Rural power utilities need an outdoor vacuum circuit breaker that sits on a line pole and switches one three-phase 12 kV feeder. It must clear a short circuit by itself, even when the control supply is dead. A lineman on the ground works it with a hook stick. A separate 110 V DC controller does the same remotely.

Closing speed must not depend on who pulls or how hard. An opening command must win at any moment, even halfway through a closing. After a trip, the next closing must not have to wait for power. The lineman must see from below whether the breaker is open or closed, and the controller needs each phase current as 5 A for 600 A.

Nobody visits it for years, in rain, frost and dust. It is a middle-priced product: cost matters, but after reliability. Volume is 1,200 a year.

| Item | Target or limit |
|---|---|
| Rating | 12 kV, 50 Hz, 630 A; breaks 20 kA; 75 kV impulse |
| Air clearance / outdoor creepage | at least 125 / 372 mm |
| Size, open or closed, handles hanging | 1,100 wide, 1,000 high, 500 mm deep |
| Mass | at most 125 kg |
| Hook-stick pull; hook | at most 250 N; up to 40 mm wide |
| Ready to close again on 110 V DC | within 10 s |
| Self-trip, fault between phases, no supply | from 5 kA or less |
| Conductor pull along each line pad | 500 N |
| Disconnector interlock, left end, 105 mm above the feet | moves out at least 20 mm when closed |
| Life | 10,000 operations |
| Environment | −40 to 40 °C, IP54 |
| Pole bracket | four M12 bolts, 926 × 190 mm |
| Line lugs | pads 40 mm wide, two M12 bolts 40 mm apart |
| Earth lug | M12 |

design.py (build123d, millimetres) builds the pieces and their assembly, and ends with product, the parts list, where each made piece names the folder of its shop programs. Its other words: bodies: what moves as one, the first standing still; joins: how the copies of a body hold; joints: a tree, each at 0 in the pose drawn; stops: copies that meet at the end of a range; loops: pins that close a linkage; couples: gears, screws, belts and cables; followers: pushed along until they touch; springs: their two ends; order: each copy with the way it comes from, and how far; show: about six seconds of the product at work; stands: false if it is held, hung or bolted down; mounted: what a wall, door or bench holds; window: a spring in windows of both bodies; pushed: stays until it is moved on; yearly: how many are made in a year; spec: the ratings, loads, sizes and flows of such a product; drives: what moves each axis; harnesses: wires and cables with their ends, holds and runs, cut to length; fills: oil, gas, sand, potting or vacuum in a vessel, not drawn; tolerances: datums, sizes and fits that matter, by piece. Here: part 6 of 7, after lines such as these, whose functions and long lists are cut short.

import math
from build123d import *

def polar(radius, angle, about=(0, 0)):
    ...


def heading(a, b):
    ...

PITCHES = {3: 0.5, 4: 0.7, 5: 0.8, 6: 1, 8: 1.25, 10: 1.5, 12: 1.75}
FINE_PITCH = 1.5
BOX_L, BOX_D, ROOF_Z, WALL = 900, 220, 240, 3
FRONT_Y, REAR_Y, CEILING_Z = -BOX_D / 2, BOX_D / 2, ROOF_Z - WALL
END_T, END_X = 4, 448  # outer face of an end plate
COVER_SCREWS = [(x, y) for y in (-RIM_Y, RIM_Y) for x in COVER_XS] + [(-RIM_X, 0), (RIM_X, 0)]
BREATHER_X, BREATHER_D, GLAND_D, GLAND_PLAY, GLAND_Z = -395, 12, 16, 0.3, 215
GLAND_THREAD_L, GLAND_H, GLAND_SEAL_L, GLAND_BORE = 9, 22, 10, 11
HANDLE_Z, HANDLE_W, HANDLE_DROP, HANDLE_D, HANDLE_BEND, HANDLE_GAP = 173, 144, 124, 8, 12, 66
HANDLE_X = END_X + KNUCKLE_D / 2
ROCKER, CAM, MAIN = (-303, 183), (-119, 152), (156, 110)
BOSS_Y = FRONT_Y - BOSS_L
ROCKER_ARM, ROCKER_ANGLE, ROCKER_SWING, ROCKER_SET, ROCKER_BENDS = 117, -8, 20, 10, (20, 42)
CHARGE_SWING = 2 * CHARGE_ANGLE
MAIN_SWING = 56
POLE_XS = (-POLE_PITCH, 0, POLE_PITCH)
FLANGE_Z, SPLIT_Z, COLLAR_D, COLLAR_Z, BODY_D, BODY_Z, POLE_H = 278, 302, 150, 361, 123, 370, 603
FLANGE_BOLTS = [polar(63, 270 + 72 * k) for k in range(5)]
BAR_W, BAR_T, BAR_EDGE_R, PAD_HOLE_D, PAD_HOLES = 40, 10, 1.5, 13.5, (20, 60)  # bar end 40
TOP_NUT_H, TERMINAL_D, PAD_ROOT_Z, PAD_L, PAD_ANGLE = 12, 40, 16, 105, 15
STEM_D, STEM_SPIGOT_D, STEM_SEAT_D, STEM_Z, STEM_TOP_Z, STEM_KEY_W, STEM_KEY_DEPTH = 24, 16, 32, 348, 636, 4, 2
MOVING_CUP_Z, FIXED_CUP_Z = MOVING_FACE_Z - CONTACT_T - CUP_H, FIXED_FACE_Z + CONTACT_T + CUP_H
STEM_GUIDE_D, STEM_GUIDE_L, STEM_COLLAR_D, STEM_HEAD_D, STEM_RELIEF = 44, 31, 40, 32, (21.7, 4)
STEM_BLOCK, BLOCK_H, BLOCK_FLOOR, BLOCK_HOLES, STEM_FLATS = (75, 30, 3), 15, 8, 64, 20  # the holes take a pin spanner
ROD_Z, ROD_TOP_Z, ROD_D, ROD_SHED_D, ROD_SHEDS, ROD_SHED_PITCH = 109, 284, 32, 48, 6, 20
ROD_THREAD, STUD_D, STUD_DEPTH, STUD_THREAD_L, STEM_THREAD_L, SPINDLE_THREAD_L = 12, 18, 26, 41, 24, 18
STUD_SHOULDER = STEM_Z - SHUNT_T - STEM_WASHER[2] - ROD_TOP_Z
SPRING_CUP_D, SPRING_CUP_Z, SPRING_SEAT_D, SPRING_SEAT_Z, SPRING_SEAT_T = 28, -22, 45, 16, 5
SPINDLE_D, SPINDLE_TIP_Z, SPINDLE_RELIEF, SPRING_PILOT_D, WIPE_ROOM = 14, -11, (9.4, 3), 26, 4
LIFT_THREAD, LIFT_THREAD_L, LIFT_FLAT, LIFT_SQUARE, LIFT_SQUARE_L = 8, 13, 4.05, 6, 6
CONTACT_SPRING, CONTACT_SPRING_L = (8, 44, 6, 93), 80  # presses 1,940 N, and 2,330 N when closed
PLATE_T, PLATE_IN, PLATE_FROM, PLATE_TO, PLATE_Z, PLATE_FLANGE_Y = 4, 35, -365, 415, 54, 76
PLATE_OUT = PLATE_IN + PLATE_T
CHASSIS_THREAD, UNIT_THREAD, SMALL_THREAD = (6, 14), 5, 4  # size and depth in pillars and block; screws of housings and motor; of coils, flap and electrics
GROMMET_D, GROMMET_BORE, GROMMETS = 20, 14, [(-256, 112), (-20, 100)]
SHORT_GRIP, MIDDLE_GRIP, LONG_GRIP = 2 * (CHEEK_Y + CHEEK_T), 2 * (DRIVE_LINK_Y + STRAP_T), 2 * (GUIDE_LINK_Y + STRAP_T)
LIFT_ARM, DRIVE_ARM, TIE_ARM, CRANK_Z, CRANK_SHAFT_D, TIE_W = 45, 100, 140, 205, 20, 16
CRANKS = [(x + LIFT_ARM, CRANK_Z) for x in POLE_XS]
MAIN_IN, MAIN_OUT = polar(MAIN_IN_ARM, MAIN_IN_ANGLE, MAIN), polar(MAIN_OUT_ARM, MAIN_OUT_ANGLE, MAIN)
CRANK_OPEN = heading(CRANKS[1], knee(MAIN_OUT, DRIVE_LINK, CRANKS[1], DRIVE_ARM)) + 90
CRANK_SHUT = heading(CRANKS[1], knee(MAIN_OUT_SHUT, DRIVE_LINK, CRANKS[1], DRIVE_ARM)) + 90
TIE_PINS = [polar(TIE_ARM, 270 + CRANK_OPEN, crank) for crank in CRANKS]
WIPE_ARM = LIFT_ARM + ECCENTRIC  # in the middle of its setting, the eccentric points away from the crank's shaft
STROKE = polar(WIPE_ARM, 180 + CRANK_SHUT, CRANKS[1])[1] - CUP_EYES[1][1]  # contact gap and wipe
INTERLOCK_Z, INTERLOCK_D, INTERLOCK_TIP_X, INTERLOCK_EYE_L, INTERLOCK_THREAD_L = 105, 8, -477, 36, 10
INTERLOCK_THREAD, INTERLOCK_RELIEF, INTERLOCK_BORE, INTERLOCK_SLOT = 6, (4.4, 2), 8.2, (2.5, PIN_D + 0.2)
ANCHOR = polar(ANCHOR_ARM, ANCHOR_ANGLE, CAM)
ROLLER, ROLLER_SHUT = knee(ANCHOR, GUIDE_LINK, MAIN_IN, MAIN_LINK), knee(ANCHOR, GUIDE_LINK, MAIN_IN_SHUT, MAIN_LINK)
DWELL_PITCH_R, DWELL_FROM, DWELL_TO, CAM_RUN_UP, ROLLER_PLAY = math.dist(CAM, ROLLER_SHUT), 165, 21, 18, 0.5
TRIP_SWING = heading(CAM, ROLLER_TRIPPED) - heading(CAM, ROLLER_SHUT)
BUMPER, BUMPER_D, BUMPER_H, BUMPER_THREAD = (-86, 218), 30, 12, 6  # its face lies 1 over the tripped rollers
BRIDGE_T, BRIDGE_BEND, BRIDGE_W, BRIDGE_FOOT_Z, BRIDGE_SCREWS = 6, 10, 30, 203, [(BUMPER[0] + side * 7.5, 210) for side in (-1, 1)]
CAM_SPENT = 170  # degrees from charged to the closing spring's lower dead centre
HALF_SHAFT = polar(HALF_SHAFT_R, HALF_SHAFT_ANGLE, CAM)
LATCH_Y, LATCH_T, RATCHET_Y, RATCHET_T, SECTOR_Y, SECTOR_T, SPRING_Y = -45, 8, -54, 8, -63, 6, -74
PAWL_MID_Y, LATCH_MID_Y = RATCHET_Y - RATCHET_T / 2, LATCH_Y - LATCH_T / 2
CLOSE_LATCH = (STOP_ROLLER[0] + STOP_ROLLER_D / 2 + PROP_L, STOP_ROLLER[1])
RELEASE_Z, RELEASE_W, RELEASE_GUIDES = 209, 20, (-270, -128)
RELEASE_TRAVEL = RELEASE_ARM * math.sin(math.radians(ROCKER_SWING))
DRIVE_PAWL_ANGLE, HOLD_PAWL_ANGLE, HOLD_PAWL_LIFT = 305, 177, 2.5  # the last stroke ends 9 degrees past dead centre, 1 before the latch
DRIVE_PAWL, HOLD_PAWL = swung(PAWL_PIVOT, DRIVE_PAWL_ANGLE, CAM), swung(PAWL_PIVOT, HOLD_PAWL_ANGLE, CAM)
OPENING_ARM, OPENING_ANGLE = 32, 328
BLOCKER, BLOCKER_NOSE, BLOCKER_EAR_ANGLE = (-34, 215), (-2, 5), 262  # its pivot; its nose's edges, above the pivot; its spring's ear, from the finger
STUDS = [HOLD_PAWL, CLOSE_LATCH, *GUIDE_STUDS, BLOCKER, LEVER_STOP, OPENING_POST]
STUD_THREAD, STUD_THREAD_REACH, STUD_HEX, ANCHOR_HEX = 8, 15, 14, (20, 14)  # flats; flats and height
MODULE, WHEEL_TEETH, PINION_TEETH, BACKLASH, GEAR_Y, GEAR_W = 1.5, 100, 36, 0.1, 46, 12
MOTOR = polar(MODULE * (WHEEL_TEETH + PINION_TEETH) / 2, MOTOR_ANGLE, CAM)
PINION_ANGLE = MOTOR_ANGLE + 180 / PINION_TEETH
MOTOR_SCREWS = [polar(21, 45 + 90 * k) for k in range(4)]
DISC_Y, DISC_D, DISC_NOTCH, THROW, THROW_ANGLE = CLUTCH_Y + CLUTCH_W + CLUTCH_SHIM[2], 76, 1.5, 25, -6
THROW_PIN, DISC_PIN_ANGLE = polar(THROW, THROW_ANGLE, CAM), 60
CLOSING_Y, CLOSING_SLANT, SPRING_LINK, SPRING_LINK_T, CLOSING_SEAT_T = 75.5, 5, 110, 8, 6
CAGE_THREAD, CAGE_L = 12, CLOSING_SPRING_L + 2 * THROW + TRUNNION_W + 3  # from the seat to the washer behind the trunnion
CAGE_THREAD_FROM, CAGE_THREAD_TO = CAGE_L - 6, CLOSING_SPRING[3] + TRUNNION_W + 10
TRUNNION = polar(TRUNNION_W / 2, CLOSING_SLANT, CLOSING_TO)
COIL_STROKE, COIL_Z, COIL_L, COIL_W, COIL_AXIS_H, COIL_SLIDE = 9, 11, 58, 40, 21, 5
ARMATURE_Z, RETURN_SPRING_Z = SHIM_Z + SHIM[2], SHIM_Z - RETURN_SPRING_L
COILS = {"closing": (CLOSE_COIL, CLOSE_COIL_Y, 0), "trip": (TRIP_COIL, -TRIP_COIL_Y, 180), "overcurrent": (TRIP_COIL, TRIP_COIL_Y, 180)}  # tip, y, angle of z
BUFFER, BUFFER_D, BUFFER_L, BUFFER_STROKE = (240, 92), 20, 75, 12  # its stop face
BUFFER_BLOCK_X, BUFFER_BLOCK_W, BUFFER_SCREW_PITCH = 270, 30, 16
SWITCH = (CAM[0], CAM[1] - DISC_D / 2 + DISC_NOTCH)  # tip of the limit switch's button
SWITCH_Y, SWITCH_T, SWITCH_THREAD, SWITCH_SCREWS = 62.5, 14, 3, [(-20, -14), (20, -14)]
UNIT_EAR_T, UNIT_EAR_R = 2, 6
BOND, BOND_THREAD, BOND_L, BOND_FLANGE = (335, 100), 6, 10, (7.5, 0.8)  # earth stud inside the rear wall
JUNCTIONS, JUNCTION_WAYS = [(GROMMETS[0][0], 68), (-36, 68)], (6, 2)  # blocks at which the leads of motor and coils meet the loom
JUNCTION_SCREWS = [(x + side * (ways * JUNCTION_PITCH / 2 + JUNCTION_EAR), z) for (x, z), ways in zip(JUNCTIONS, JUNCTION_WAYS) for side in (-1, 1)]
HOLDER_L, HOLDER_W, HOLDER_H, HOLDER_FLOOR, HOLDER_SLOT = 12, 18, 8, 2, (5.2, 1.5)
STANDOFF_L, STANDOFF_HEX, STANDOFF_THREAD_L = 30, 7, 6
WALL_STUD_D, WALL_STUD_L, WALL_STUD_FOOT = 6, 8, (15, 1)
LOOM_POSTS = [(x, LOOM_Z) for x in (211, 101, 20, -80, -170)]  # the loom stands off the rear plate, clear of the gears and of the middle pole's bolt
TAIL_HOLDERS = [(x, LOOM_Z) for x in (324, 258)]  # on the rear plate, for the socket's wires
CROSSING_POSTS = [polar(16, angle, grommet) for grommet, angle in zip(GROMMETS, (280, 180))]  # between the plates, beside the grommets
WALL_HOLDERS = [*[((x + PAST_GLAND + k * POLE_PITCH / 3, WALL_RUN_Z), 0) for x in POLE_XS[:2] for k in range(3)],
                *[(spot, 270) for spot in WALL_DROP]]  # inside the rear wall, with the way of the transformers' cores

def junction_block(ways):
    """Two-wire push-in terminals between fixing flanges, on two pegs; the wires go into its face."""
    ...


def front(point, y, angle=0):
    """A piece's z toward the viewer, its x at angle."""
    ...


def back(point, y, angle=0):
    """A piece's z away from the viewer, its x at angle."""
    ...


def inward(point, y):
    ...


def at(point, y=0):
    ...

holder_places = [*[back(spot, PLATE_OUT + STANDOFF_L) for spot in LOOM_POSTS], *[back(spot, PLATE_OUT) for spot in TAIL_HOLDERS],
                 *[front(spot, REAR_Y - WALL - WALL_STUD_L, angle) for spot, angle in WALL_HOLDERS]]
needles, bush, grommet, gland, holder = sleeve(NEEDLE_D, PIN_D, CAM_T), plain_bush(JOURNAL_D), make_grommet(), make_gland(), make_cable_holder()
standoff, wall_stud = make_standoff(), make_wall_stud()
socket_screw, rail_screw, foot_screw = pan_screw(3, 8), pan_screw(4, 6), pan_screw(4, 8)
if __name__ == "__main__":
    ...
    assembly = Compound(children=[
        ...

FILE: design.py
        *[place * grommet for place in [front(spot, -PLATE_IN) for spot in GROMMETS] + [back(spot, PLATE_IN) for spot in GROMMETS]],  # Grommet
        *[back(spot, PLATE_OUT) * standoff for spot in LOOM_POSTS],  # Standoff
        *[place * standoff for spot in CROSSING_POSTS for place in inward(spot, PLATE_IN)],  # Standoff
        *[front(spot, REAR_Y - WALL) * wall_stud for spot, _ in WALL_HOLDERS],  # Wall stud
        *[place * holder for place in holder_places],  # Cable holder
        *[place * Pos(0, 0, HOLDER_FLOOR) * rail_screw for place in holder_places],  # Holder screw
        back(JUNCTIONS[0], PLATE_OUT) * junction_block(JUNCTION_WAYS[0]),  # Long terminal block-1
        back(JUNCTIONS[1], PLATE_OUT) * junction_block(JUNCTION_WAYS[1]),  # Short terminal block-1
        *[back(spot, PLATE_OUT + UNIT_EAR_T) * rail_screw for spot in JUNCTION_SCREWS],  # Block screw
    ])


# ---------------------------------------------------------------- product
def copies(name, *numbers):
    return [f"{name}-{n}" for number in numbers for n in (number if isinstance(number, range) else [number])]


def one(*names):
    return [f"{name}-1" for name in names]


def share(name, pole, count):
    """The copies that belong to one pole."""
    return copies(name, range(count * (pole - 1) + 1, count * pole + 1))


def made(material, finish, *names):
    return {name: {"folder": name.lower().replace(" ", "_"), "material": material, "finish": finish} for name in names}


def bought(what, *names, **more):
    return {name: {"bought": what, **more} for name in names}


def spring_pins(d, length, *names):
    return bought(f"coiled spring pin ISO 8748 {d} x {length}", *names, material="spring steel", finish="blackened steel", grams=round(d * d * length / 200, 1))


def thread_between(d, start, end, male=False, pitch=None):
    return {"male": male, "d": d, "pitch": pitch or PITCHES[d], "from": start, "to": end}


def thread(d, start, end, male=False, pitch=None):
    return thread_between(d, [0, 0, start], [0, 0, end], male, pitch)


def hinge(name, on, moves, point, y=0, way=1, **more):
    """A hinge from front to back; way 1 counts clockwise, seen from the front."""
    return {"name": name, "type": "hinge", "on": on, "moves": moves, "at": at(point, y), "axis": [0, way, 0], **more}


def slide(name, on, moves, point, y, angle, travel, **more):
    return {"name": name, "type": "slide", "on": on, "moves": moves, "at": at(point, y), "axis": at(polar(1, angle)), "range": travel, **more}


def loop(first, second, point, y=0, **more):
    return {"between": [first, second], "at": at(point, y), "axis": [0, 1, 0], **more}


def spring(copy, first, second, ends, y=0):
    return {"copy": copy, "from": [first, at(ends[0], y)], "to": [second, at(ends[1], y)]}


def on_axis(pole, *heights):
    return [(POLE_XS[pole - 1], ROOF_Z + z) for z in heights]


def put(what, way, travel=40):
    return {"put": [what] if isinstance(what, str) else what, "from": way, "travel": travel}


def first(what):
    return {"put": [what]}


def steered(what, *moves):
    return {"put": [what], "path": list(moves)}


def group(name, *steps):
    return {"group": name, "steps": list(steps)}


UP, DOWN, FRONT, REAR, LEFT, RIGHT = [0, 0, 1], [0, 0, -1], [0, -1, 0], [0, 1, 0], [-1, 0, 0], [1, 0, 0]
PHASES = (1, 2, 3)
SOLENOIDS, WINDINGS = dict(enumerate(COILS, 1)), [*copies("Release winding", 1, 2), "Overcurrent winding-1"]
ON_POSTS = range(1, len(LOOM_POSTS) + 1)  # numbers of the cable holders and their screws
ON_PLATE = range(ON_POSTS.stop, ON_POSTS.stop + len(TAIL_HOLDERS))
ON_WALL = range(ON_PLATE.stop, ON_PLATE.stop + len(WALL_HOLDERS))
WALL_STUDS = copies("Wall stud", range(1, len(WALL_HOLDERS) + 1))
INNER_STANDOFFS = copies("Standoff", range(ON_POSTS.stop, ON_POSTS.stop + 2 * len(CROSSING_POSTS)))  # on the front and the rear plate in turn
STAINLESS = {"material": "stainless steel 304", "finish": "stainless steel"}
PLATED_BRASS = {"material": "brass", "finish": "nickel"}
EPOXY_GREY = "#98978a plastic"

pieces = {
    **made("stainless steel 304", "#c3cdd3 paint", "Shell", "Left end plate", "Right end plate", "Long rim", "Short rim", "Lifting lug",
           "Handle knuckle", "Nameplate bracket", "Shaft boss"),
    **made("stainless steel 304", "stainless steel", "Carrying handle", "Earth boss", "Bottom cover", "Rocker", "Charging lever", "Pointer",
           "Rocker shaft", "Charging shaft", "Pointer shaft", "Interlock rod", "Transformer bracket"),
    **made("stainless steel 304L", "stainless steel", "End cap", "End shield", "Contact support"),
    **made("stainless steel 316L", "stainless steel", "Bellows"),
    **made("aluminium 5052-H32", "#2c4470 paint", "Nameplate"),
    **made("aluminium 5052-H32", "#d2232a paint", "Dial"),
    **made("stainless steel 304", "#d2232a paint", "Earth tag"),
    **{name: {"folder": "lever_tag", "material": "aluminium 5052-H32", "finish": f"{colour} paint"}
       for name, colour in (("Open tag", "#0aa5a8"), ("Close tag", "#d2232a"), ("Charge tag", "#d4d20e"))},
    **made("foam", "black rubber", "Cover gasket"),  # closed-cell EPDM
    **made("rubber EPDM", "black rubber", "Transformer gasket"),
    **made("brass C360", "brass", "Shaft bush", "Interlock bush", "Foot insert", "Flange insert"),
    **made("cast epoxy", EPOXY_GREY, "Upper housing", "Lower housing", "Transformer body"),
    **made("cast epoxy", "#8a3b22 plastic", "Insulating rod"),
    **made("ceramic Al2O3", "white ceramic", "Envelope"),
    **made("copper-chromium contact", "copper", "Contact"),
    **made("copper OFHC", "copper", "Contact cup", "Arc shield", "Seal ring"),
    **made("copper OFHC", "silver", "Fixed stem", "Moving stem"),
    **made("silicone LSR", "grey rubber", "Cushion"),
    **made("cast polyurethane", "grey plastic", "Transformer potting"),
    **made("copper ETP", "tin", "Top terminal", "Outlet bar"),
    **made("copper ETP", "silver", "Stem block"),
    **made("PA6-GF30", "black plastic", "Stem guide"),
    **made("acetal (POM)", "white plastic", "Cup guide"),
    **made("grain-oriented electrical steel", "steel", "Transformer core"),
    **made("copper winding", "copper", "Transformer winding", "Release winding", "Overcurrent winding"),
    **made("PBT-GF30 V0", "black plastic", "Bobbin"),
    **made("brass C260", "brass", "Coil liner"),
    **made("stainless steel 303", "stainless steel", "Push rod"),
    **made("mild steel S235", "zinc steel", "Front plate", "Rear plate", "Switch bracket", "Buffer block", "Release bar", "Interlock eye", "Rocker arm",
           "Closing interlock", "Coil yoke", "Spring keeper", "Rail bracket"),
    **made("structural steel S355", "zinc steel", "Crank shaft", "Crank cheek", "Main shaft", "Main lever", "Tie bar", "Main link", "Drive link",
           "Guide link", "Trip flap", "Opening arm", "Charging sector", "Charging hub", "Spring link", "Spring seat", "Spring guide", "Stop bridge"),
    **made("free-cutting steel 11SMnPb30", "zinc steel", "Pillar", "Bearing housing", "Hook pin", "Long hook pin", "Cam spacer", "Link spacer",
           "Clutch spacer", "Pole piece", "Armature", "Coil spacer", "Charging spacer"),
    **made("cold-heading steel C10C", "zinc steel", "Spring post", "Long spring post", "Stop post"),
    **made("steel C45", "zinc steel", "Rod stud", "Rod insert", "Spring spindle", "Spring cup", "Pawl stud", "Latch stud", "Guide stud",
           "Interlock stud", "Anchor post", "Opening pin", "Crank disc", "Trunnion"),
    **made("steel C45", "blackened steel", "Gear wheel", "Pinion"),
    **made("alloy steel 42CrMo4", "blackened steel", "Camshaft", "Lift pin", "Short pin", "Middle pin", "Pawl pin", "Crank pin",
           "Ratchet wheel", "Pawl", "Close latch", "Cam", "Wipe eccentric"),
    **made("alloy steel 42CrMo4", "nickel", "Trip latch", "Half shaft"),
    **made("bearing steel 100Cr6", "blackened steel", "Cam roller", "Stop roller", "Long pin", "Stop roller pin"),
    **made("spring steel", "blackened steel", "Contact spring", "Closing spring", "Opening spring", "Lever spring", "Latch spring", "Reset spring", "Pawl spring",
           "Return spring", "Centring spring"),
    **made("silicone", "grey rubber", "Core pad"),

    # Latch faces, half shaft, cams, ratchet, gears, eccentrics and every pin and journal go together with a grease for -50 C.
    # Every thread of the poles, the mechanism and the controls that has no lock washer or lock nut goes in with medium thread lock.
    **bought("ISO4762 M4x10", "Flap screw"),
    **bought("ISO4762 M4x16", "Coil screw", "Auxiliary screw"),
    **bought("ISO4762 M5x10", "Cover screw", **STAINLESS),
    **bought("ISO4762 M6x16", "Chassis screw"),
    **bought("ISO4762 M8x16", "Transformer screw", **STAINLESS),
    **bought("ISO4762 M8x20", "Shunt screw"),
    **bought("ISO4762 M10x25", "Pole bolt"),
    **bought("ISO7045 M3x8", "Socket screw", **STAINLESS),
    **bought("ISO7045 M3x18", "Switch screw"),
    **bought("ISO7045 M4x6", "Rail screw", "Relay screw", "Holder screw", "Block screw"),
    **bought("ISO7045 M4x8", "Bracket screw"),
    **bought("ISO7045 M4x14", "Bush screw", **STAINLESS),
    **bought("ISO7045 M5x12", "Pointer screw", "Housing screw", "Motor screw", **STAINLESS),
    **bought("ISO7045 M6x10", "Bridge screw"),
    **bought("ISO4017 M8x40", "Flange screw", **STAINLESS),
    **bought("ISO4017 M8x45", "Terminal bolt", **STAINLESS),
    **bought("ISO4017 M12x25", "Earth bolt", **STAINLESS),
    **bought("ISO4032 M6", "Bonding nut", **STAINLESS),
    **bought("ISO4032 M8", "Terminal nut", **STAINLESS),
    **bought("ISO7040 M8", "Post nut", "Lift nut"),
    **bought("ISO4032 M10", "Lever nut", **STAINLESS),
    **bought("ISO4035 M12", "Spindle nut", "Cage nut"),
    **bought("ISO4035 M24x1.5", "Stud nut", material="brass", finish="brass"),
    **bought("ISO7089 M8", "Flange washer", "Terminal washer", "Lift washer", **STAINLESS),
    **bought("ISO7089 M10", "Pole washer", "Lever washer", **STAINLESS),
    **bought("ISO7089 M12", "Earth washer", "Cage washer", **STAINLESS),
    **bought("thick washer DIN 7349 M4", "Bush washer", grams=1.2, **STAINLESS),
    **bought("large washer ISO 7093 M5", "Pointer washer", grams=1.5, **STAINLESS),
    **bought("bonded sealing washer M3, stainless steel and EPDM", "Socket washer", grams=0.2, **STAINLESS),
    **bought("bonded sealing washer M5, stainless steel and EPDM", "Cover washer", grams=0.4, **STAINLESS),
    **bought("bonded sealing washer M16, stainless steel and EPDM", "Interlock washer", grams=2, **STAINLESS),
    **bought("spacer sleeve 8 x 5.3 x 2", "Gasket stop", grams=0.5, **STAINLESS),
    **bought("weld stud ISO 13918 PT M6 x 10", "Bonding stud", grams=2.5, threads=[thread(BOND_THREAD, BOND_FLANGE[1], BOND_L, True)], **STAINLESS),
    **bought("ring cable lug DIN 46234 6-2.5", "Bonding lug", material="copper", finish="tin", grams=1),
    **bought("spring lock washer DIN 127 M3", "Switch lock washer", grams=0.1, **STAINLESS),
    **bought("spring lock washer DIN 127 M6", "Bonding lock washer", grams=1, **STAINLESS),
    **bought("spring lock washer DIN 127 M8", "Terminal lock washer", "Transformer lock washer", grams=2, **STAINLESS),
    **bought("conical spring washer DIN 6796 M8", "Shunt washer", grams=3, **STAINLESS),
    **bought("conical spring washer DIN 6796 M12", "Stem washer", grams=12, **STAINLESS),
    **bought("shim washer DIN 988 20 x 28 x 1", "Clutch shim", material="steel", finish="steel", grams=2.4),
    **bought("spring lock washer DIN 127 M10", "Lever lock washer", grams=3, **STAINLESS),
    **bought("spring lock washer DIN 127 M12", "Earth lock washer", grams=4, **STAINLESS),
    **bought("DIN6799 8", "Pin clip", "Stud clip"),
    **bought("DIN6799 3.2", "Rod clip"),
    **bought("brass shim washer DIN 988 4 x 8 x 0.3", "Residual shim", material="brass", finish="brass", grams=0.1),
    **bought("grooved pin with neck DIN 1469 C 3 x 12", "Neck pin", material="steel", finish="zinc steel", grams=0.6),
    **spring_pins(3, 8, "Fork pin"),
    **spring_pins(4, 20, "Pointer pin"),
    **spring_pins(4, 24, "Hub pin"),
    **spring_pins(6, 12, "Close pin"),
    **spring_pins(6, 18, "Rocker pin"),
    **spring_pins(6, 28, "Cross pin", "Wipe pin"),
    **spring_pins(6, 35, "Trip pin"),
    **spring_pins(6, 40, "Disc pin"),
    **bought("RIVET 3x6", "Tag rivet", **STAINLESS),
    **bought("blind rivet ISO 15983 3 x 6", "Nameplate rivet", grams=0.5, set=True, **STAINLESS),
    **bought("ORING 143x3", "Base O-ring", material="rubber EPDM"),
    **bought("ORING 103x3", "Flange O-ring", material="rubber EPDM"),
    **bought("ORING 28x1.5", "Bush O-ring", material="rubber EPDM"),
    **bought("ORING 8x1.5", "Interlock O-ring", material="rubber EPDM"),
    **bought("lip seal 16 x 22 x 4", "Shaft seal", material="rubber FKM", finish="black rubber", grams=2),
    **bought("BEARING 6004", "Bearing inner ring", "Bearing outer ring"),
    **bought("flanged ball bearing F6801 ZZ, 12 x 21 x 5", "Trip bearing inner ring", "Trip bearing outer ring", material="steel", finish="steel", grams=3.5),
    **bought("drawn-cup needle bearing HK0908", "Stop needle bearing", material="steel", finish="steel", grams=3),
    **bought("drawn-cup needle bearing HK1010", "Needle bearing", material="steel", finish="steel", grams=4),
    **bought("flanged sintered bronze bush 12 x 16 x 8", "Plain bush", material="sintered bronze", finish="bronze", grams=8),
    **bought("flanged sintered bronze bush 20 x 24 x 8", "Trunnion bush", material="sintered bronze", finish="bronze", grams=12),
    **bought("one-way sprag clutch bearing 20 x 47 x 14, keyed, 50 N m", "One-way clutch", material="steel", finish="steel", grams=110),
    **bought("parallel key DIN 6885 6 x 4 x 14", "Shaft key", material="steel", finish="steel", grams=2.5),
    **bought("parallel key DIN 6885 3 x 3 x 14", "Wheel key", material="steel", finish="steel", grams=1),
    **bought("flexible copper braid shunt 300 mm2, 630 A, with pressed and silvered ends", "Shunt", material="copper braid", finish="copper", grams=300),
    **bought("zirconium getter ring 44 x 36", "Getter", material="stainless steel 304", finish="steel", grams=3),
    **bought("planetary gear motor 52 mm, 110 V DC 40 W, 264:1, 15 N m, 11 rpm, suppressed, with leads", "Gear motor case", material="steel", finish="black paint", grams=1400,
             threads=[thread_between(5, [x, y, 0], [x, y, -10]) for x, y in MOTOR_SCREWS]),
    **bought("planetary gear motor 52 mm, 110 V DC 40 W, 264:1, 15 N m, 11 rpm, suppressed, with leads", "Gear motor shaft", material="steel", finish="steel", grams=50),
    **bought("hydraulic shock absorber M20 x 1.5, stroke 12, 30 J", "Buffer body", material="steel", finish="blackened steel", grams=125,
             threads=[thread(BUFFER_D, 0, BUFFER_L, True, FINE_PITCH)]),
    **bought("hydraulic shock absorber M20 x 1.5, stroke 12, 30 J", "Buffer plunger", material="steel", finish="chrome", grams=18),
    **bought("double-break limit switch with blow-out magnets, 2 NC + 1 NO, 220 V DC 3 A, tabs 4.8", "Limit switch", material="PBT-GF30 V0", finish="black plastic", grams=35),
    **bought("double-break limit switch with blow-out magnets, 2 NC + 1 NO, 220 V DC 3 A, tabs 4.8", "Limit switch button", material="acetal (POM)", finish="red plastic", grams=0.4),
    **bought("rotary auxiliary switch 4 NO + 4 NC, 220 V DC 5 A, tabs 6.3", "Auxiliary switch", material="PC V0", finish="dark grey plastic", grams=170),
    **bought("rotary auxiliary switch 4 NO + 4 NC, 220 V DC 5 A, tabs 6.3", "Auxiliary switch rotor", material="steel", finish="zinc steel", grams=20),
    **bought("flange-mounted power relay, coil 110 V DC, 1 changeover with blow-out magnet, 220 V DC 3 A, tabs 4.8", "Anti-pump relay",
             material="PC V0", finish="dark grey plastic", grams=45),
    **bought("open-circuit protector for three 5 A current transformers, thyristor crowbar, 100 V peak, screw terminals M4", "Voltage limiter",
             material="PC V0", finish="black plastic", grams=80),
    **bought("polyurethane bumper 30 x 12, 80 Shore A, stud M6", "Trip bumper", material="rubber PU", finish="black rubber", grams=18,
             threads=[thread(BUMPER_THREAD, BUMPER_H, BUMPER_H + BRIDGE_T, True)]),
    **bought("DIN rail 35 x 7.5, 120 long", "DIN rail", material="steel", finish="zinc steel", grams=42),
    **bought("push-in terminal block strip, 17 ways and 1 earth for three wires of 2.5 mm2 each, 500 V 24 A, with bridges and end stops", "Terminal strip",
             material="PA6 V0", finish="grey plastic", grams=160),
    **bought("push-in terminal block with fixing flanges, 6 ways of 2.5 mm2, 500 V 24 A", "Long terminal block", material="PA6 V0", finish="grey plastic", grams=25),
    **bought("push-in terminal block with fixing flanges, 2 ways of 2.5 mm2, 500 V 24 A", "Short terminal block", material="PA6 V0", finish="grey plastic", grams=9),
    **bought("circular socket connector, 19 pins with solder cups for 2.5 mm2, 500 V 10 A, IP67, with gasket and cap", "Control socket", grams=110, **PLATED_BRASS),
    **bought("cable gland M16 x 1.5 for cable of 5 to 10, IP68", "Cable gland", grams=25, threads=[thread(GLAND_D, 0, -GLAND_THREAD_L, True, FINE_PITCH)], **PLATED_BRASS),
    **bought("gland lock nut M16 x 1.5", "Gland nut", "Interlock nut", grams=4, threads=[thread(GLAND_D, 0, 4, pitch=FINE_PITCH)], **PLATED_BRASS),
    **bought("membrane breather vent M12 x 1.5", "Breather vent", grams=12, threads=[thread(BREATHER_D, 0, -10, True, FINE_PITCH)], **STAINLESS),
    **bought("gland lock nut M12 x 1.5", "Breather nut", grams=4, threads=[thread(BREATHER_D, 0, 4, pitch=FINE_PITCH)], **PLATED_BRASS),
    **bought("lock nut M20 x 1.5", "Buffer nut", material="steel", finish="zinc steel", grams=9, threads=[thread(BUFFER_D, 0, 6, pitch=FINE_PITCH)]),
    **bought("rubber grommet 14 x 20 x 4", "Grommet", material="rubber EPDM", finish="black rubber", grams=2),
    **bought("cable tie mount 18 x 12 x 8, screw-fixed, for ties to 4.8 wide", "Cable holder", material="PA6 V0", finish="white plastic", grams=1),
    **bought("hexagon standoff M4 x 30, male and female", "Standoff", material="steel", finish="zinc steel", grams=9,
             threads=[thread(SMALL_THREAD, 0, -STANDOFF_THREAD_L, True), thread(SMALL_THREAD, STANDOFF_L, STANDOFF_L - STANDOFF_THREAD_L)]),
    **bought("tapped weld stud M4, 6 x 8, with a round foot of 15", "Wall stud", grams=2.4,
             threads=[thread(SMALL_THREAD, WALL_STUD_L, WALL_STUD_L - STANDOFF_THREAD_L)], **STAINLESS),
}

# Planned threads
pieces["Fixed stem"]["threads"] = [thread(STEM_D, POLE_H + STEM_RELIEF[1] - FIXED_CUP_Z, STEM_TOP_Z - FIXED_CUP_Z, True, FINE_PITCH)]
pieces["Top terminal"]["threads"] = [thread(STEM_D, 0, PAD_ROOT_Z + BAR_T, pitch=FINE_PITCH)]
pieces["Moving stem"]["threads"] = [thread(ROD_THREAD, BLOCK_FLOOR, BLOCK_FLOOR + STEM_THREAD_L)]
pieces["Rod stud"]["threads"] = [thread(ROD_THREAD, STUD_SHOULDER, STUD_SHOULDER + STUD_THREAD_L, True)]
pieces["Rod insert"]["threads"] = [thread(ROD_THREAD, 0, SPINDLE_THREAD_L + 4)]
pieces["Spring spindle"]["threads"] = [thread(ROD_THREAD, SPRING_SEAT_Z + CONTACT_SPRING_L + SPRING_SEAT_T, ROD_Z + SPINDLE_THREAD_L, True)]
pieces["Lift pin"]["threads"] = [thread(LIFT_THREAD, SHORT_GRIP + 1, SHORT_GRIP + LIFT_THREAD_L, True)]
pieces["Spring guide"]["threads"] = [thread(CAGE_THREAD, CAGE_THREAD_FROM + 3, CAGE_THREAD_TO, True)]
pieces["Interlock rod"]["threads"] = [thread(INTERLOCK_THREAD, 0, -INTERLOCK_THREAD_L, True)]
pieces["Interlock eye"]["threads"] = [thread_between(INTERLOCK_THREAD, [-INTERLOCK_EYE_L, 0, 0], [INTERLOCK_THREAD_L + 2 - INTERLOCK_EYE_L, 0, 0])]
pieces["Buffer block"]["threads"] = [thread_between(BUFFER_D, [-BUFFER_BLOCK_W / 2, 0, 0], [BUFFER_BLOCK_W / 2, 0, 0], pitch=FINE_PITCH)]
for pivot in ("Pawl stud", "Latch stud", "Guide stud", "Interlock stud", "Anchor post"):
    pieces[pivot]["threads"] = [thread(STUD_THREAD, 0, -STUD_THREAD_REACH, True)]

for riveted in ("Spring post", "Long spring post", "Stop post"):
    pieces[riveted]["set"] = True
IN_FRONT_PLATE, IN_REAR_PLATE = [*copies("Spring post", 1, 2, 3), *one("Long spring post", "Stop post")], ["Spring post-4", "Long spring post-2", "Stop post-2"]

bodies = {
    "frame": one("Shell"),
    # The gear wheel stands still on its clutch while the spring or the lever turns the camshaft, and the stop roller turns on its pin
    "camshaft": [*one("Camshaft", "Ratchet wheel", "Stop roller pin", "Stop roller", "Clutch spacer", "One-way clutch", "Shaft key", "Wheel key",
                      "Gear wheel", "Crank disc", "Disc pin", "Crank pin", "Stop needle bearing", "Clutch shim"),
                 *copies("Cam", 1, 2), *copies("Cam spacer", 1, 2), *copies("Bearing inner ring", 1, 2), "Cross pin-2", "Stud clip-8"],
    "pinion": [*one("Gear motor shaft", "Pinion"), "Hub pin-2"],
    "spring rod": [*one("Spring link", "Spring seat", "Spring guide", "Cage washer"), *copies("Cage nut", 1, 2)],
    "trunnion": ["Trunnion-1", "Stud clip-7"],
    "charging lever": [*one("Charging lever", "Charging shaft", "Charging spacer", "Charge tag", "Charging hub", "Charging sector", "Pawl pin", "Stud clip"), "Lever washer-2",
                       "Lever lock washer-2", "Lever nut-2", "Cross pin-3", *copies("Tag rivet", 5, 6), *one("Hook pin", "Long hook pin", "Pawl spring")],
    "drive pawl": ["Pawl-1", "Neck pin-1"],
    "holding pawl": ["Pawl-2", "Neck pin-2"],
    "rocker": [*one("Rocker", "Rocker shaft", "Open tag", "Close tag", "Lever washer", "Lever lock washer", "Lever nut", "Rocker arm", "Hub pin", "Rocker pin"),
               *copies("Tag rivet", range(1, 5))],
    "release bar": one("Release bar", "Trip pin", "Close pin"),
    "close latch": one("Close latch", "Fork pin"),
    "closing interlock": ["Closing interlock-1", "Neck pin-3"],
    "half shaft": [*one("Half shaft", "Trip flap"), *copies("Flap screw", 1, 2), *copies("Trip bearing inner ring", 1, 2)],
    "trip latch": [*one("Trip latch", "Long pin"), *copies("Link spacer", 1, 2), "Pin clip-8", "Fork pin-2"],
    # The cam rollers turn on their pin, and all clipped pins are free to turn in both their eyes
    "guide links": [*copies("Guide link", 1, 2), *copies("Cam roller", 1, 2), *copies("Needle bearing", 1, 2), "Long pin-2", "Pin clip-9"],
    "main link": one("Main link"),
    "main shaft": [*one("Main shaft", "Opening arm", "Opening pin", "Cross pin", "Pointer pin", "Pointer shaft", "Pointer", "Pointer washer", "Pointer screw",
                        "Auxiliary switch rotor"),
                   *copies("Main lever", 1, 2), *copies("Bearing inner ring", 3, 4), "Short pin-5", "Middle pin-2", *copies("Pin clip", 5, 7)],
    "drive links": copies("Drive link", 1, 2),
    **{f"crank {n}": [f"Crank shaft-{n}", *share("Crank cheek", n, 2), *more,
                      *[f"{name}-{n}" for name in ("Lift pin", "Wipe eccentric", "Lift washer", "Lift nut", "Short pin", "Pin clip")]]
       for n, more in zip(PHASES, (["Short pin-4", "Pin clip-4"], ["Middle pin-1", "Pin clip-6"], []))},
    "tie bar": one("Tie bar"),
    **{f"cup {n}": [f"Spring cup-{n}", f"Wipe pin-{n}", f"Contact spring-{n}"] for n in PHASES},
    **{f"moving contact {n}": [f"{name}-{n}" for name in ("Moving stem", "Contact", "Contact cup", "Contact support", "End shield", "Stem block", "Stem washer",
                                                          "Rod stud", "Insulating rod", "Rod insert", "Spindle nut", "Spring spindle")]
       for n in PHASES},
    "interlock": one("Interlock rod", "Interlock eye"),
    "buffer plunger": one("Buffer plunger"),
    "switch button": one("Limit switch button"),
    **{f"{name} armature": [f"Armature-{n}", f"Push rod-{n}", f"Residual shim-{n}", f"Rod clip-{n}"] for n, name in SOLENOIDS.items()},
    "left handle": ["Carrying handle-1"],
    "right handle": ["Carrying handle-2"],
}


def joined(kind, base, others):
    return [[other, base, kind] for other in others]


def pole_joins(n):
    m = n + 3  # the fixed side's cap, shield, cup, support and contact
    return [
        *joined("braze", f"Envelope-{n}", [*copies("Seal ring", n, m), f"Arc shield-{n}"]),
        *[[f"End cap-{k}", f"Seal ring-{k}", "braze"] for k in (n, m)],
        *joined("braze", f"Fixed stem-{n}", [f"End cap-{m}", f"End shield-{m}", f"Contact cup-{m}"]),
        *joined("braze", f"Moving stem-{n}", [f"End shield-{n}", f"Contact cup-{n}"]),
        *[join for k in (n, m) for join in joined("braze", f"Contact cup-{k}", [f"Contact support-{k}", f"Contact-{k}"])],
        [f"Bellows-{n}", f"End cap-{n}", "braze"],  # its other end is brazed to the moving stem's shield
        [f"Getter-{n}", f"End shield-{m}", "weld"],  # spot welds
        *joined("overmould", f"Cushion-{n}", [f"Envelope-{n}", *copies("End cap", n, m)]),
        *joined("overmould", f"Upper housing-{n}", [f"Cushion-{n}", f"Fixed stem-{n}", f"Outlet bar-{n}", *share("Flange insert", n, 5)]),
        *joined("overmould", f"Lower housing-{n}", share("Foot insert", n, 4)),
        *joined("overmould", f"Insulating rod-{n}", [f"Rod stud-{n}", f"Rod insert-{n}"]),
        *joined("overmould", f"Transformer body-{n}", [f"Transformer core-{n}", f"Transformer winding-{n}"]),
        [f"Transformer winding-{n}", f"Transformer core-{n}", "glue"],  # varnish
        [f"Stem guide-{n}", f"End cap-{n}", "glue"],
        [f"Transformer potting-{n}", f"Transformer body-{n}", "glue"],
        [f"Wipe pin-{n}", f"Spring cup-{n}", "press"],
        *joined("weld", f"Crank shaft-{n}", share("Crank cheek", n, 2)),
    ]


def coil_joins(n):
    return [
        [f"Pole piece-{n}", f"Coil yoke-{n}", "press"],
        [f"Coil liner-{n}", f"Coil yoke-{n}", "glue"],  # retaining compound
        [WINDINGS[n - 1], f"Bobbin-{n}", "glue"],  # varnish
        [f"Push rod-{n}", f"Armature-{n}", "press"],
    ]


joins = [
    # TIG seams of the box; end plates, rims and shaft bosses are welded tight all round, the bosses inside as well
    *joined("weld", "Shell-1", [*one("Left end plate", "Right end plate", "Nameplate bracket", "Earth boss"), *copies("Long rim", 1, 2),
                                *copies("Lifting lug", range(1, 5)), *copies("Shaft boss", 1, 2, 3)]),
    *joined("weld", "Left end plate-1", ["Short rim-1", *copies("Handle knuckle", 1, 2)]),
    *joined("weld", "Right end plate-1", ["Short rim-2", *copies("Handle knuckle", 3, 4)]),
    *joined("weld", "Shell-1", ["Bonding stud-1", *WALL_STUDS]),  # stud and projection welds
    *[join for n in PHASES for join in pole_joins(n)],
    *[join for n in SOLENOIDS for join in coil_joins(n)],
    # MIG fillets of the mechanism
    *joined("weld", "Main shaft-1", copies("Main lever", 1, 2)),
    *joined("weld", "Spring seat-1", one("Spring link", "Spring guide")),
    ["Charging sector-1", "Charging hub-1", "weld"],
    *[[f"Shaft seal-{k}", f"Shaft bush-{k}", "press"] for k in (1, 2, 3)],
    *joined("stake", "Front plate-1", IN_FRONT_PLATE),
    *joined("stake", "Rear plate-1", IN_REAR_PLATE),
    *joined("press", "Front plate-1", copies("Plain bush", range(1, 6))),
    *joined("press", "Rear plate-1", [*copies("Plain bush", 6, 7, 8), "Trunnion bush-1"]),
    *joined("press", "Half shaft-1", copies("Trip bearing inner ring", 1, 2)),
    *joined("press", "Camshaft-1", [*copies("Bearing inner ring", 1, 2), "Cross pin-2", "Disc pin-1"]),
    *joined("press", "Main shaft-1", [*copies("Bearing inner ring", 3, 4), *one("Cross pin", "Pointer pin")]),
    *[[f"Needle bearing-{k}", f"Cam roller-{k}", "press"] for k in (1, 2)],
    *joined("press", "Release bar-1", one("Trip pin", "Close pin")),
    *joined("press", "Rocker arm-1", one("Rocker pin", "Hub pin")),
    *joined("press", "Charging sector-1", one("Pawl pin", "Hook pin", "Long hook pin")),
    *[[f"Neck pin-{k}", lever, "press"] for k, lever in enumerate(["Pawl-1", "Pawl-2", "Closing interlock-1"], 1)],
    *[[f"Fork pin-{k}", latch, "press"] for k, latch in enumerate(one("Close latch", "Trip latch"), 1)],
    ["Cross pin-3", "Charging hub-1", "press"],
    ["Hub pin-2", "Pinion-1", "press"],
    ["One-way clutch-1", "Gear wheel-1", "press"],
    ["Stop needle bearing-1", "Stop roller-1", "press"],
    ["Stop roller pin-1", "Ratchet wheel-1", "press"],
    ["Crank pin-1", "Crank disc-1", "press"],
    ["Opening pin-1", "Opening arm-1", "press"],
    ["Terminal strip-1", "DIN rail-1", "snap"],
]

GUIDE_SWING = heading(ANCHOR, ROLLER) - heading(ANCHOR, ROLLER_SHUT)
CRANK_SWING = CRANK_OPEN - CRANK_SHUT
CLOSED = {"close": GUIDE_SWING, "trip": 0}
joints = [
    hinge("cam", "frame", "camshaft", CAM, after={"rocker": ROCKER_SWING, **CLOSED}),
    hinge("motor", "frame", "pinion", MOTOR, GEAR_Y),
    hinge("spring rod", "camshaft", "spring rod", THROW_PIN, CLOSING_Y),
    slide("closing spring", "spring rod", "trunnion", TRUNNION, CLOSING_Y, CLOSING_SLANT, [-1, 2 * THROW]),
    hinge("charge", "frame", "charging lever", CAM, BOSS_Y, range=[0, CHARGE_SWING]),
    hinge("drive pawl", "charging lever", "drive pawl", DRIVE_PAWL, PAWL_MID_Y, -1, range=[-1, 14]),
    hinge("holding pawl", "frame", "holding pawl", HOLD_PAWL, PAWL_MID_Y, -1, range=[-1 - HOLD_PAWL_LIFT, 14 - HOLD_PAWL_LIFT]),
    hinge("rocker", "frame", "rocker", ROCKER, BOSS_Y, range=[-ROCKER_SWING, ROCKER_SWING]),
    slide("release", "frame", "release bar", (RELEASE_GUIDES[0], RELEASE_Z), RATCHET_Y, 0, [-RELEASE_TRAVEL, RELEASE_TRAVEL]),
    hinge("close latch", "frame", "close latch", CLOSE_LATCH, LATCH_Y, range=[0, 22]),
    hinge("closing interlock", "frame", "closing interlock", BLOCKER, RATCHET_Y, -1, range=[-1, 18]),
    hinge("half shaft", "frame", "half shaft", HALF_SHAFT, 0, -1, range=[0, 27]),
    # No hand turns the trip latch: the contact and opening springs throw it once the half shaft lets go.
    hinge("trip", "frame", "trip latch", CAM, 0, -1, range=[0, TRIP_SWING], after={"cam": CAM_SPENT, "close": GUIDE_SWING, "rocker": -ROCKER_SWING}),
    hinge("close", "trip latch", "guide links", ANCHOR, range=[0, GUIDE_SWING], after={"cam": CAM_RUN_UP, "trip": 0, "rocker": ROCKER_SWING}),
    hinge("main link", "guide links", "main link", ROLLER),
    hinge("main", "frame", "main shaft", MAIN, range=[0, MAIN_SWING]),
    hinge("drive links", "main shaft", "drive links", MAIN_OUT),
    *[hinge(f"crank {n}", "frame", f"crank {n}", CRANKS[n - 1], range=[0, CRANK_SWING]) for n in PHASES],
    hinge("tie bar", "crank 2", "tie bar", TIE_PINS[1]),
    *[slide(f"lift {n}", "frame", f"cup {n}", *on_axis(n, 0), 0, 90, [0, STROKE]) for n in PHASES],
    *[slide(f"wipe {n}", f"cup {n}", f"moving contact {n}", *on_axis(n, 0), 0, 270, [0, WIPE_ROOM]) for n in PHASES],
    slide("interlock", "frame", "interlock", (-END_X, INTERLOCK_Z), 0, 180, [0, STROKE * DRIVE_ARM / WIPE_ARM]),
    slide("buffer", "frame", "buffer plunger", BUFFER, 0, 180, [0, BUFFER_STROKE]),
    slide("limit switch", "frame", "switch button", SWITCH, SWITCH_Y + SWITCH_T / 2, 270, [0, 2]),
    *[slide(f"{name} coil", "frame", f"{name} armature", polar(ARMATURE_Z, angle, tip), y, angle + 180, [0, COIL_STROKE]) for name, (tip, y, angle) in COILS.items()],
    hinge("left handle", "frame", "left handle", (-HANDLE_X, HANDLE_Z), range=[0, 180], holds_by="hand"),
    hinge("right handle", "frame", "right handle", (HANDLE_X, HANDLE_Z), 0, -1, range=[0, 180], holds_by="hand"),
]


def pole_steps(n):
    m = n + 3
    return [
        group(f"moving electrode {n}", first(f"Moving stem-{n}"), put(f"End shield-{n}", DOWN, 130), put(f"Contact cup-{n}", UP),
              put(f"Contact support-{n}", UP), put(f"Contact-{n}", UP)),
        group(f"getter shield {n}", first(f"End shield-{m}"), put(f"Getter-{n}", UP)),
        group(f"fixed electrode {n}", first(f"Fixed stem-{n}"), put(f"End cap-{m}", DOWN, 70), put(f"@getter shield {n}", DOWN, 70),
              put(f"Contact cup-{m}", DOWN), put(f"Contact support-{m}", DOWN), put(f"Contact-{m}", DOWN)),
        group(f"shunt {n}", first(f"Shunt-{n}"), put(f"Stem washer-{n}", REAR, 50)),
        # Rod, lower housing and transformer body are not put on, but cast round what they hold
        group(f"rod {n}", {"put": [f"Rod stud-{n}", f"Rod insert-{n}"]}, put(f"Insulating rod-{n}", RIGHT)),
        group(f"spring pack {n}", first(f"Spring spindle-{n}"), put(f"Contact spring-{n}", DOWN, 120), put(f"Spring cup-{n}", DOWN, 60),
              put(f"Wipe pin-{n}", FRONT), put(f"Spindle nut-{n}", UP)),
        group(f"lower housing {n}", {"put": share("Foot insert", n, 4)}, put(f"Lower housing-{n}", UP),
              put(f"Flange O-ring-{n}", UP), put(f"Base O-ring-{n}", DOWN)),
        group(f"transformer {n}", first(f"Transformer core-{n}"), put(f"Core pad-{2 * n - 1}", FRONT), put(f"Core pad-{2 * n}", REAR),
              {"put": [f"Transformer winding-{n}"], "in_place": "wound"}, put(f"Transformer body-{n}", REAR, 60)),
        group(f"pole {n}", first(f"End cap-{n}"), put(f"Bellows-{n}", UP), put(f"@moving electrode {n}", UP, 130), put(f"Seal ring-{n}", UP, 90),
              put(f"Envelope-{n}", UP, 90), put(f"Arc shield-{n}", UP, 100), put(f"Seal ring-{m}", UP), put(f"@fixed electrode {n}", UP, 80),
              {"put": [f"Cushion-{n}"], "in_place": "poured"},
              put([f"Outlet bar-{n}", *share("Flange insert", n, 5)], DOWN), {"put": [f"Upper housing-{n}"], "in_place": "poured"},
              put(f"Stem guide-{n}", DOWN, 140), put(f"Stem block-{n}", DOWN, 90), put(f"@shunt {n}", DOWN, 70),
              put(share("Shunt washer", n, 2), DOWN), put(share("Shunt screw", n, 2), DOWN),
              put(f"@rod {n}", DOWN, 100), put(f"@spring pack {n}", DOWN), put(f"@lower housing {n}", DOWN, 370),
              *[steered(copy, [0, 0, -42], [x, y, 0]) for name in ("Flange washer", "Flange screw") for copy, (x, y) in zip(share(name, n, 5), FLANGE_BOLTS)],
              put(f"Cup guide-{n}", DOWN, 70), put(f"Wipe eccentric-{n}", FRONT),
              put(f"Stud nut-{n}", UP), put(f"Top terminal-{n}", UP), put(f"Terminal bolt-{n}", RIGHT, 55),
              put(f"Terminal washer-{n}", LEFT), put(f"Terminal lock washer-{n}", LEFT), put(f"Terminal nut-{n}", LEFT),
              put(f"Transformer gasket-{n}", REAR, 190), put(f"@transformer {n}", REAR, 190), {"put": [f"Transformer potting-{n}"], "in_place": "poured"},
              put(f"Transformer bracket-{n}", REAR, 120), put(f"Transformer lock washer-{n}", UP), put(f"Transformer screw-{n}", UP)),
    ]


def coil_steps(n, name):
    nose, tail = (at(polar(way, COILS[name][2])) for way in (-1, 1))
    return [
        group(f"bobbin {n}", first(f"Bobbin-{n}"), {"put": [WINDINGS[n - 1]], "in_place": "wound"}),
        group(f"armature {n}", first(f"Armature-{n}"), put(f"Push rod-{n}", nose), put(f"Residual shim-{n}", nose, 45), put(f"Return spring-{n}", nose)),
        group(f"{name} coil", first(f"Coil yoke-{n}"), put(f"@bobbin {n}", UP), put(f"Pole piece-{n}", tail, 60), put(f"Coil liner-{n}", tail, 60),
              put(f"@armature {n}", tail, 70), put(f"Rod clip-{n}", DOWN if name == "overcurrent" else UP, 20)),
    ]


def coil_fitted(n, side):
    """Through its window from the front (side -1) or rear (1), then up to its latch."""
    name = SOLENOIDS[n]
    return [steered(f"@{name} coil", at(polar(COIL_SLIDE, COILS[name][2])), [0, 45 * side, 0]),
            put(share("Coil spacer", n, 2), at(polar(1, COILS[name][2])), 14), put(share("Coil screw", n, 2), [0, side, 0])]


box_steps = [
    first("Shell-1"), put(copies("Shaft boss", 1, 2, 3), FRONT), put(one("Earth boss", "Nameplate bracket"), FRONT), put(copies("Lifting lug", range(1, 5)), UP),
    *[step for k, side, way in ((1, "Left", LEFT), (2, "Right", RIGHT)) for step in (
        group(f"handle {k}", first(f"Carrying handle-{k}"), put(f"Handle knuckle-{2 * k - 1}", REAR, 30), put(f"Handle knuckle-{2 * k}", FRONT, 30)),
        put(f"{side} end plate-1", way), put(f"@handle {k}", way))],
    put(copies("Long rim", 1, 2), DOWN, 60), put(copies("Short rim", 1, 2), DOWN, 60),
    put("Nameplate-1", FRONT), put(copies("Nameplate rivet", range(1, 5)), FRONT),
    *[put(name, FRONT) for name in one("Earth tag", "Earth washer", "Earth lock washer", "Earth bolt")],
    group("interlock bush", first("Interlock bush-1"), put("Interlock O-ring-1", LEFT)), put("Interlock washer-1", LEFT), put("@interlock bush", LEFT),
    put("Interlock nut-1", RIGHT), put(["Bonding stud-1", *WALL_STUDS], FRONT), put(copies("Cable gland", *PHASES), REAR),
    put(copies("Gland nut", *PHASES), FRONT), put(copies("Cable holder", ON_WALL), FRONT), put(copies("Holder screw", ON_WALL), FRONT),
]

linkage_steps = [
    *[group(f"crank {n}", first(f"Crank shaft-{n}"), put(f"Crank cheek-{2 * n - 1}", FRONT, 50), put(f"Crank cheek-{2 * n}", REAR, 50)) for n in PHASES],
    group("main shaft", first("Main shaft-1"), put("Main lever-1", FRONT, 100), put("Main lever-2", REAR, 50),
          put(["Bearing inner ring-3", "Bearing outer ring-3"], FRONT, 80), put(["Bearing inner ring-4", "Bearing outer ring-4"], REAR)),
    group("trip latch", first("Trip latch-1"), put("Reset spring-1", DOWN), put("Fork pin-2", FRONT)),
    group("camshaft", first("Camshaft-1"), put("@trip latch", FRONT, 90), put("Cam-1", FRONT, 80), put("Cam-2", REAR, 80),
          put("Cam spacer-1", FRONT, 70), put("Cam spacer-2", REAR, 70)),
    *[group(f"roller {k}", first(f"Cam roller-{k}"), put(f"Needle bearing-{k}", FRONT)) for k in (1, 2)],
    group("linkage", first("@camshaft"), put("Main link-1", RIGHT), put("@roller 1", FRONT), put("@roller 2", REAR),
          put("Link spacer-1", FRONT), put("Link spacer-2", REAR), put("Guide link-1", FRONT), put("Guide link-2", REAR),
          put(copies("Long pin", 1, 2), FRONT, 50), put(copies("Pin clip", 8, 9), DOWN, 16),
          put(["Bearing inner ring-1", "Bearing outer ring-1"], FRONT, 60), put(["Bearing inner ring-2", "Bearing outer ring-2"], REAR, 60),
          put("@main shaft", DOWN, 60), put("Short pin-5", FRONT, 26), put("Pin clip-5", DOWN, 14),
          put("@crank 2", UP, 130), put("Drive link-1", DOWN), put("Drive link-2", DOWN),
          put(copies("Middle pin", 1, 2), FRONT), put(copies("Pin clip", 6, 7), DOWN, 16),
          put("Tie bar-1", DOWN), put("@crank 1", UP), put("@crank 3", UP), put("Interlock eye-1", LEFT),
          put(copies("Short pin", range(1, 5)), FRONT), put(copies("Pin clip", range(1, 5)), DOWN, 16)),
]

chassis_steps = [
    *[step for n, name in SOLENOIDS.items() for step in coil_steps(n, name)],
    group("half shaft", first("Half shaft-1"), put("Trip flap-1", LEFT), put(copies("Flap screw", 1, 2), LEFT),
          put(one("Trip bearing inner ring", "Trip bearing outer ring"), FRONT, 15)),
    group("buffer", first("Buffer block-1"), put(one("Buffer body", "Buffer plunger"), RIGHT, 60), put("Buffer nut-1", RIGHT)),
    group("front plate", first("Front plate-1"), put(IN_FRONT_PLATE, FRONT), put(copies("Plain bush", range(1, 6)), REAR), put(copies("Bearing housing", 1, 3), REAR),
          put(copies("Housing screw", range(1, 7)), FRONT), put(copies("Grommet", 1, 2), FRONT), put(INNER_STANDOFFS[::2], REAR),
          put([*one("Pawl stud", "Latch stud", "Interlock stud"), *copies("Guide stud", 1, 2), *copies("Anchor post", 1, 2)], FRONT),
          put(copies("Post nut", range(1, len(STUDS) + 1)), REAR), *coil_fitted(1, 1), *coil_fitted(2, -1)),
    group("stop roller", first("Stop roller-1"), put("Stop needle bearing-1", REAR)),
    group("ratchet", first("Ratchet wheel-1"), put("@stop roller", REAR), put("Stop roller pin-1", REAR)),
    *[group(f"pawl {k}", first(f"Pawl-{k}"), put(f"Neck pin-{k}", REAR)) for k in (1, 2)],
    group("closing interlock", first("Closing interlock-1"), put("Neck pin-3", REAR)),
    group("close latch", first("Close latch-1"), put("Latch spring-1", LEFT), put("Fork pin-1", FRONT)),
    group("sector", first("Charging hub-1"), put("Charging sector-1", REAR), put(one("Pawl pin", "Long hook pin"), REAR), put("Hook pin-1", FRONT),
          put("@pawl 1", REAR), put("Stud clip-1", DOWN, 16), put("Pawl spring-1", REAR)),
    group("rocker arm", first("Rocker arm-1"), put("Rocker pin-1", FRONT)),
    group("release bar", first("Release bar-1"), put(one("Trip pin", "Close pin"), REAR)),
    group("opening arm", first("Opening arm-1"), put("Opening pin-1", FRONT)),
    group("gear wheel", first("Gear wheel-1"), put("One-way clutch-1", REAR), put("Wheel key-1", REAR)),
    group("crank disc", first("Crank disc-1"), put("Crank pin-1", REAR)),
    group("closing spring", first("Spring guide-1"), put("Spring seat-1", at(polar(-1, CLOSING_SLANT))), put("Spring link-1", at(polar(-1, CLOSING_SLANT))),
          put("Closing spring-1", at(polar(1, CLOSING_SLANT)), 310), put("Trunnion-1", at(polar(1, CLOSING_SLANT)), 120),
          *[put(what, at(polar(1, CLOSING_SLANT))) for what in ("Cage washer-1", "Cage nut-1", "Cage nut-2")]),
    group("stop bridge", first("Stop bridge-1"), put("Trip bumper-1", DOWN)),
    group("mechanism", first("Rear plate-1"), put(IN_REAR_PLATE, FRONT), put([*copies("Plain bush", 6, 7, 8), "Trunnion bush-1"], FRONT),
          put(copies("Grommet", 3, 4), REAR), put(INNER_STANDOFFS[1::2], FRONT),
          put(copies("Bearing housing", 2, 4), FRONT), put(copies("Housing screw", range(7, 13)), REAR),
          put(copies("Pillar", range(1, 5)), FRONT), put("@buffer", FRONT), put(copies("Chassis screw", range(7, 13)), REAR),
          *coil_fitted(3, 1), put(["Trip bearing inner ring-2", "Trip bearing outer ring-2"], FRONT),
          put("@linkage", FRONT, 130), put("@half shaft", FRONT, 100), {"put": ["Latch spring-2"], "in_place": "threaded"},
          put("@stop bridge", UP), put(copies("Bridge screw", 2, 4), REAR),
          put("@front plate", FRONT, 80), put(copies("Chassis screw", range(1, 7)), FRONT), put(copies("Bridge screw", 1, 3), FRONT),
          put(one("Gear motor case", "Gear motor shaft"), FRONT, 130), put(copies("Motor screw", range(1, 5)), REAR),
          put("@close latch", FRONT), put("Stud clip-3", UP, 16),
          put("@ratchet", FRONT), steered("Cross pin-2", [-58, 0, 0], [0, -40, 0]),
          put("Pawl spring-2", FRONT), put("@pawl 2", FRONT), put("Stud clip-2", DOWN, 16),
          put("@sector", FRONT), put("Lever spring-1", FRONT), put("@rocker arm", FRONT),
          *[put(what, FRONT) for what in ("Spring keeper-1", "@release bar", "Centring spring-1", "Spring keeper-2")], put(copies("Stud clip", 4, 5), LEFT, 16),
          put("@opening arm", FRONT, 60), put("Cross pin-1", at(polar(1, OPENING_ANGLE - 90))), put("Opening spring-1", FRONT),
          put("Clutch spacer-1", REAR), put("Shaft key-1", RIGHT, 15), put("@gear wheel", REAR), put("Clutch shim-1", REAR), put("Pinion-1", REAR),
          put("Hub pin-2", at(polar(1, PINION_ANGLE + 90))), put("@crank disc", REAR), put("Disc pin-1", at(polar(-1, THROW_ANGLE + DISC_PIN_ANGLE)), 65),
          put(["Switch bracket-1", *copies("Rail bracket", 1, 2)], REAR), put(copies("Bracket screw", range(1, 5)), REAR),
          put("DIN rail-1", DOWN), put(copies("Rail screw", 1, 2), DOWN), put("Terminal strip-1", DOWN),
          put(one("Limit switch", "Limit switch button"), REAR), put(copies("Switch lock washer", 1, 2), REAR), put(copies("Switch screw", 1, 2), REAR),
          put(one("Auxiliary switch", "Auxiliary switch rotor"), REAR), put(copies("Auxiliary screw", 1, 2), REAR),
          put(one("Anti-pump relay", "Voltage limiter"), REAR), put(copies("Relay screw", range(1, 5)), REAR),
          # The caged pack goes on at its spent length, with the crank turned away from the trunnion
          put("@closing spring", REAR, 140), put(copies("Stud clip", 7, 8), DOWN, 16),
          put(one("Long terminal block", "Short terminal block"), REAR), put(copies("Block screw", range(1, 5)), REAR),
          put(copies("Standoff", ON_POSTS), REAR), *[put(copies(name, ON_POSTS, ON_PLATE), REAR) for name in ("Cable holder", "Holder screw")]),
]

PAST_CLOSING_COIL, PAST_CAGE_NUTS, PAST_PILLAR, ROUND_COVER = [40, 0, 0], [0, -7, 0], [-10, 0, 0], range(1, len(COVER_SCREWS) + 1)
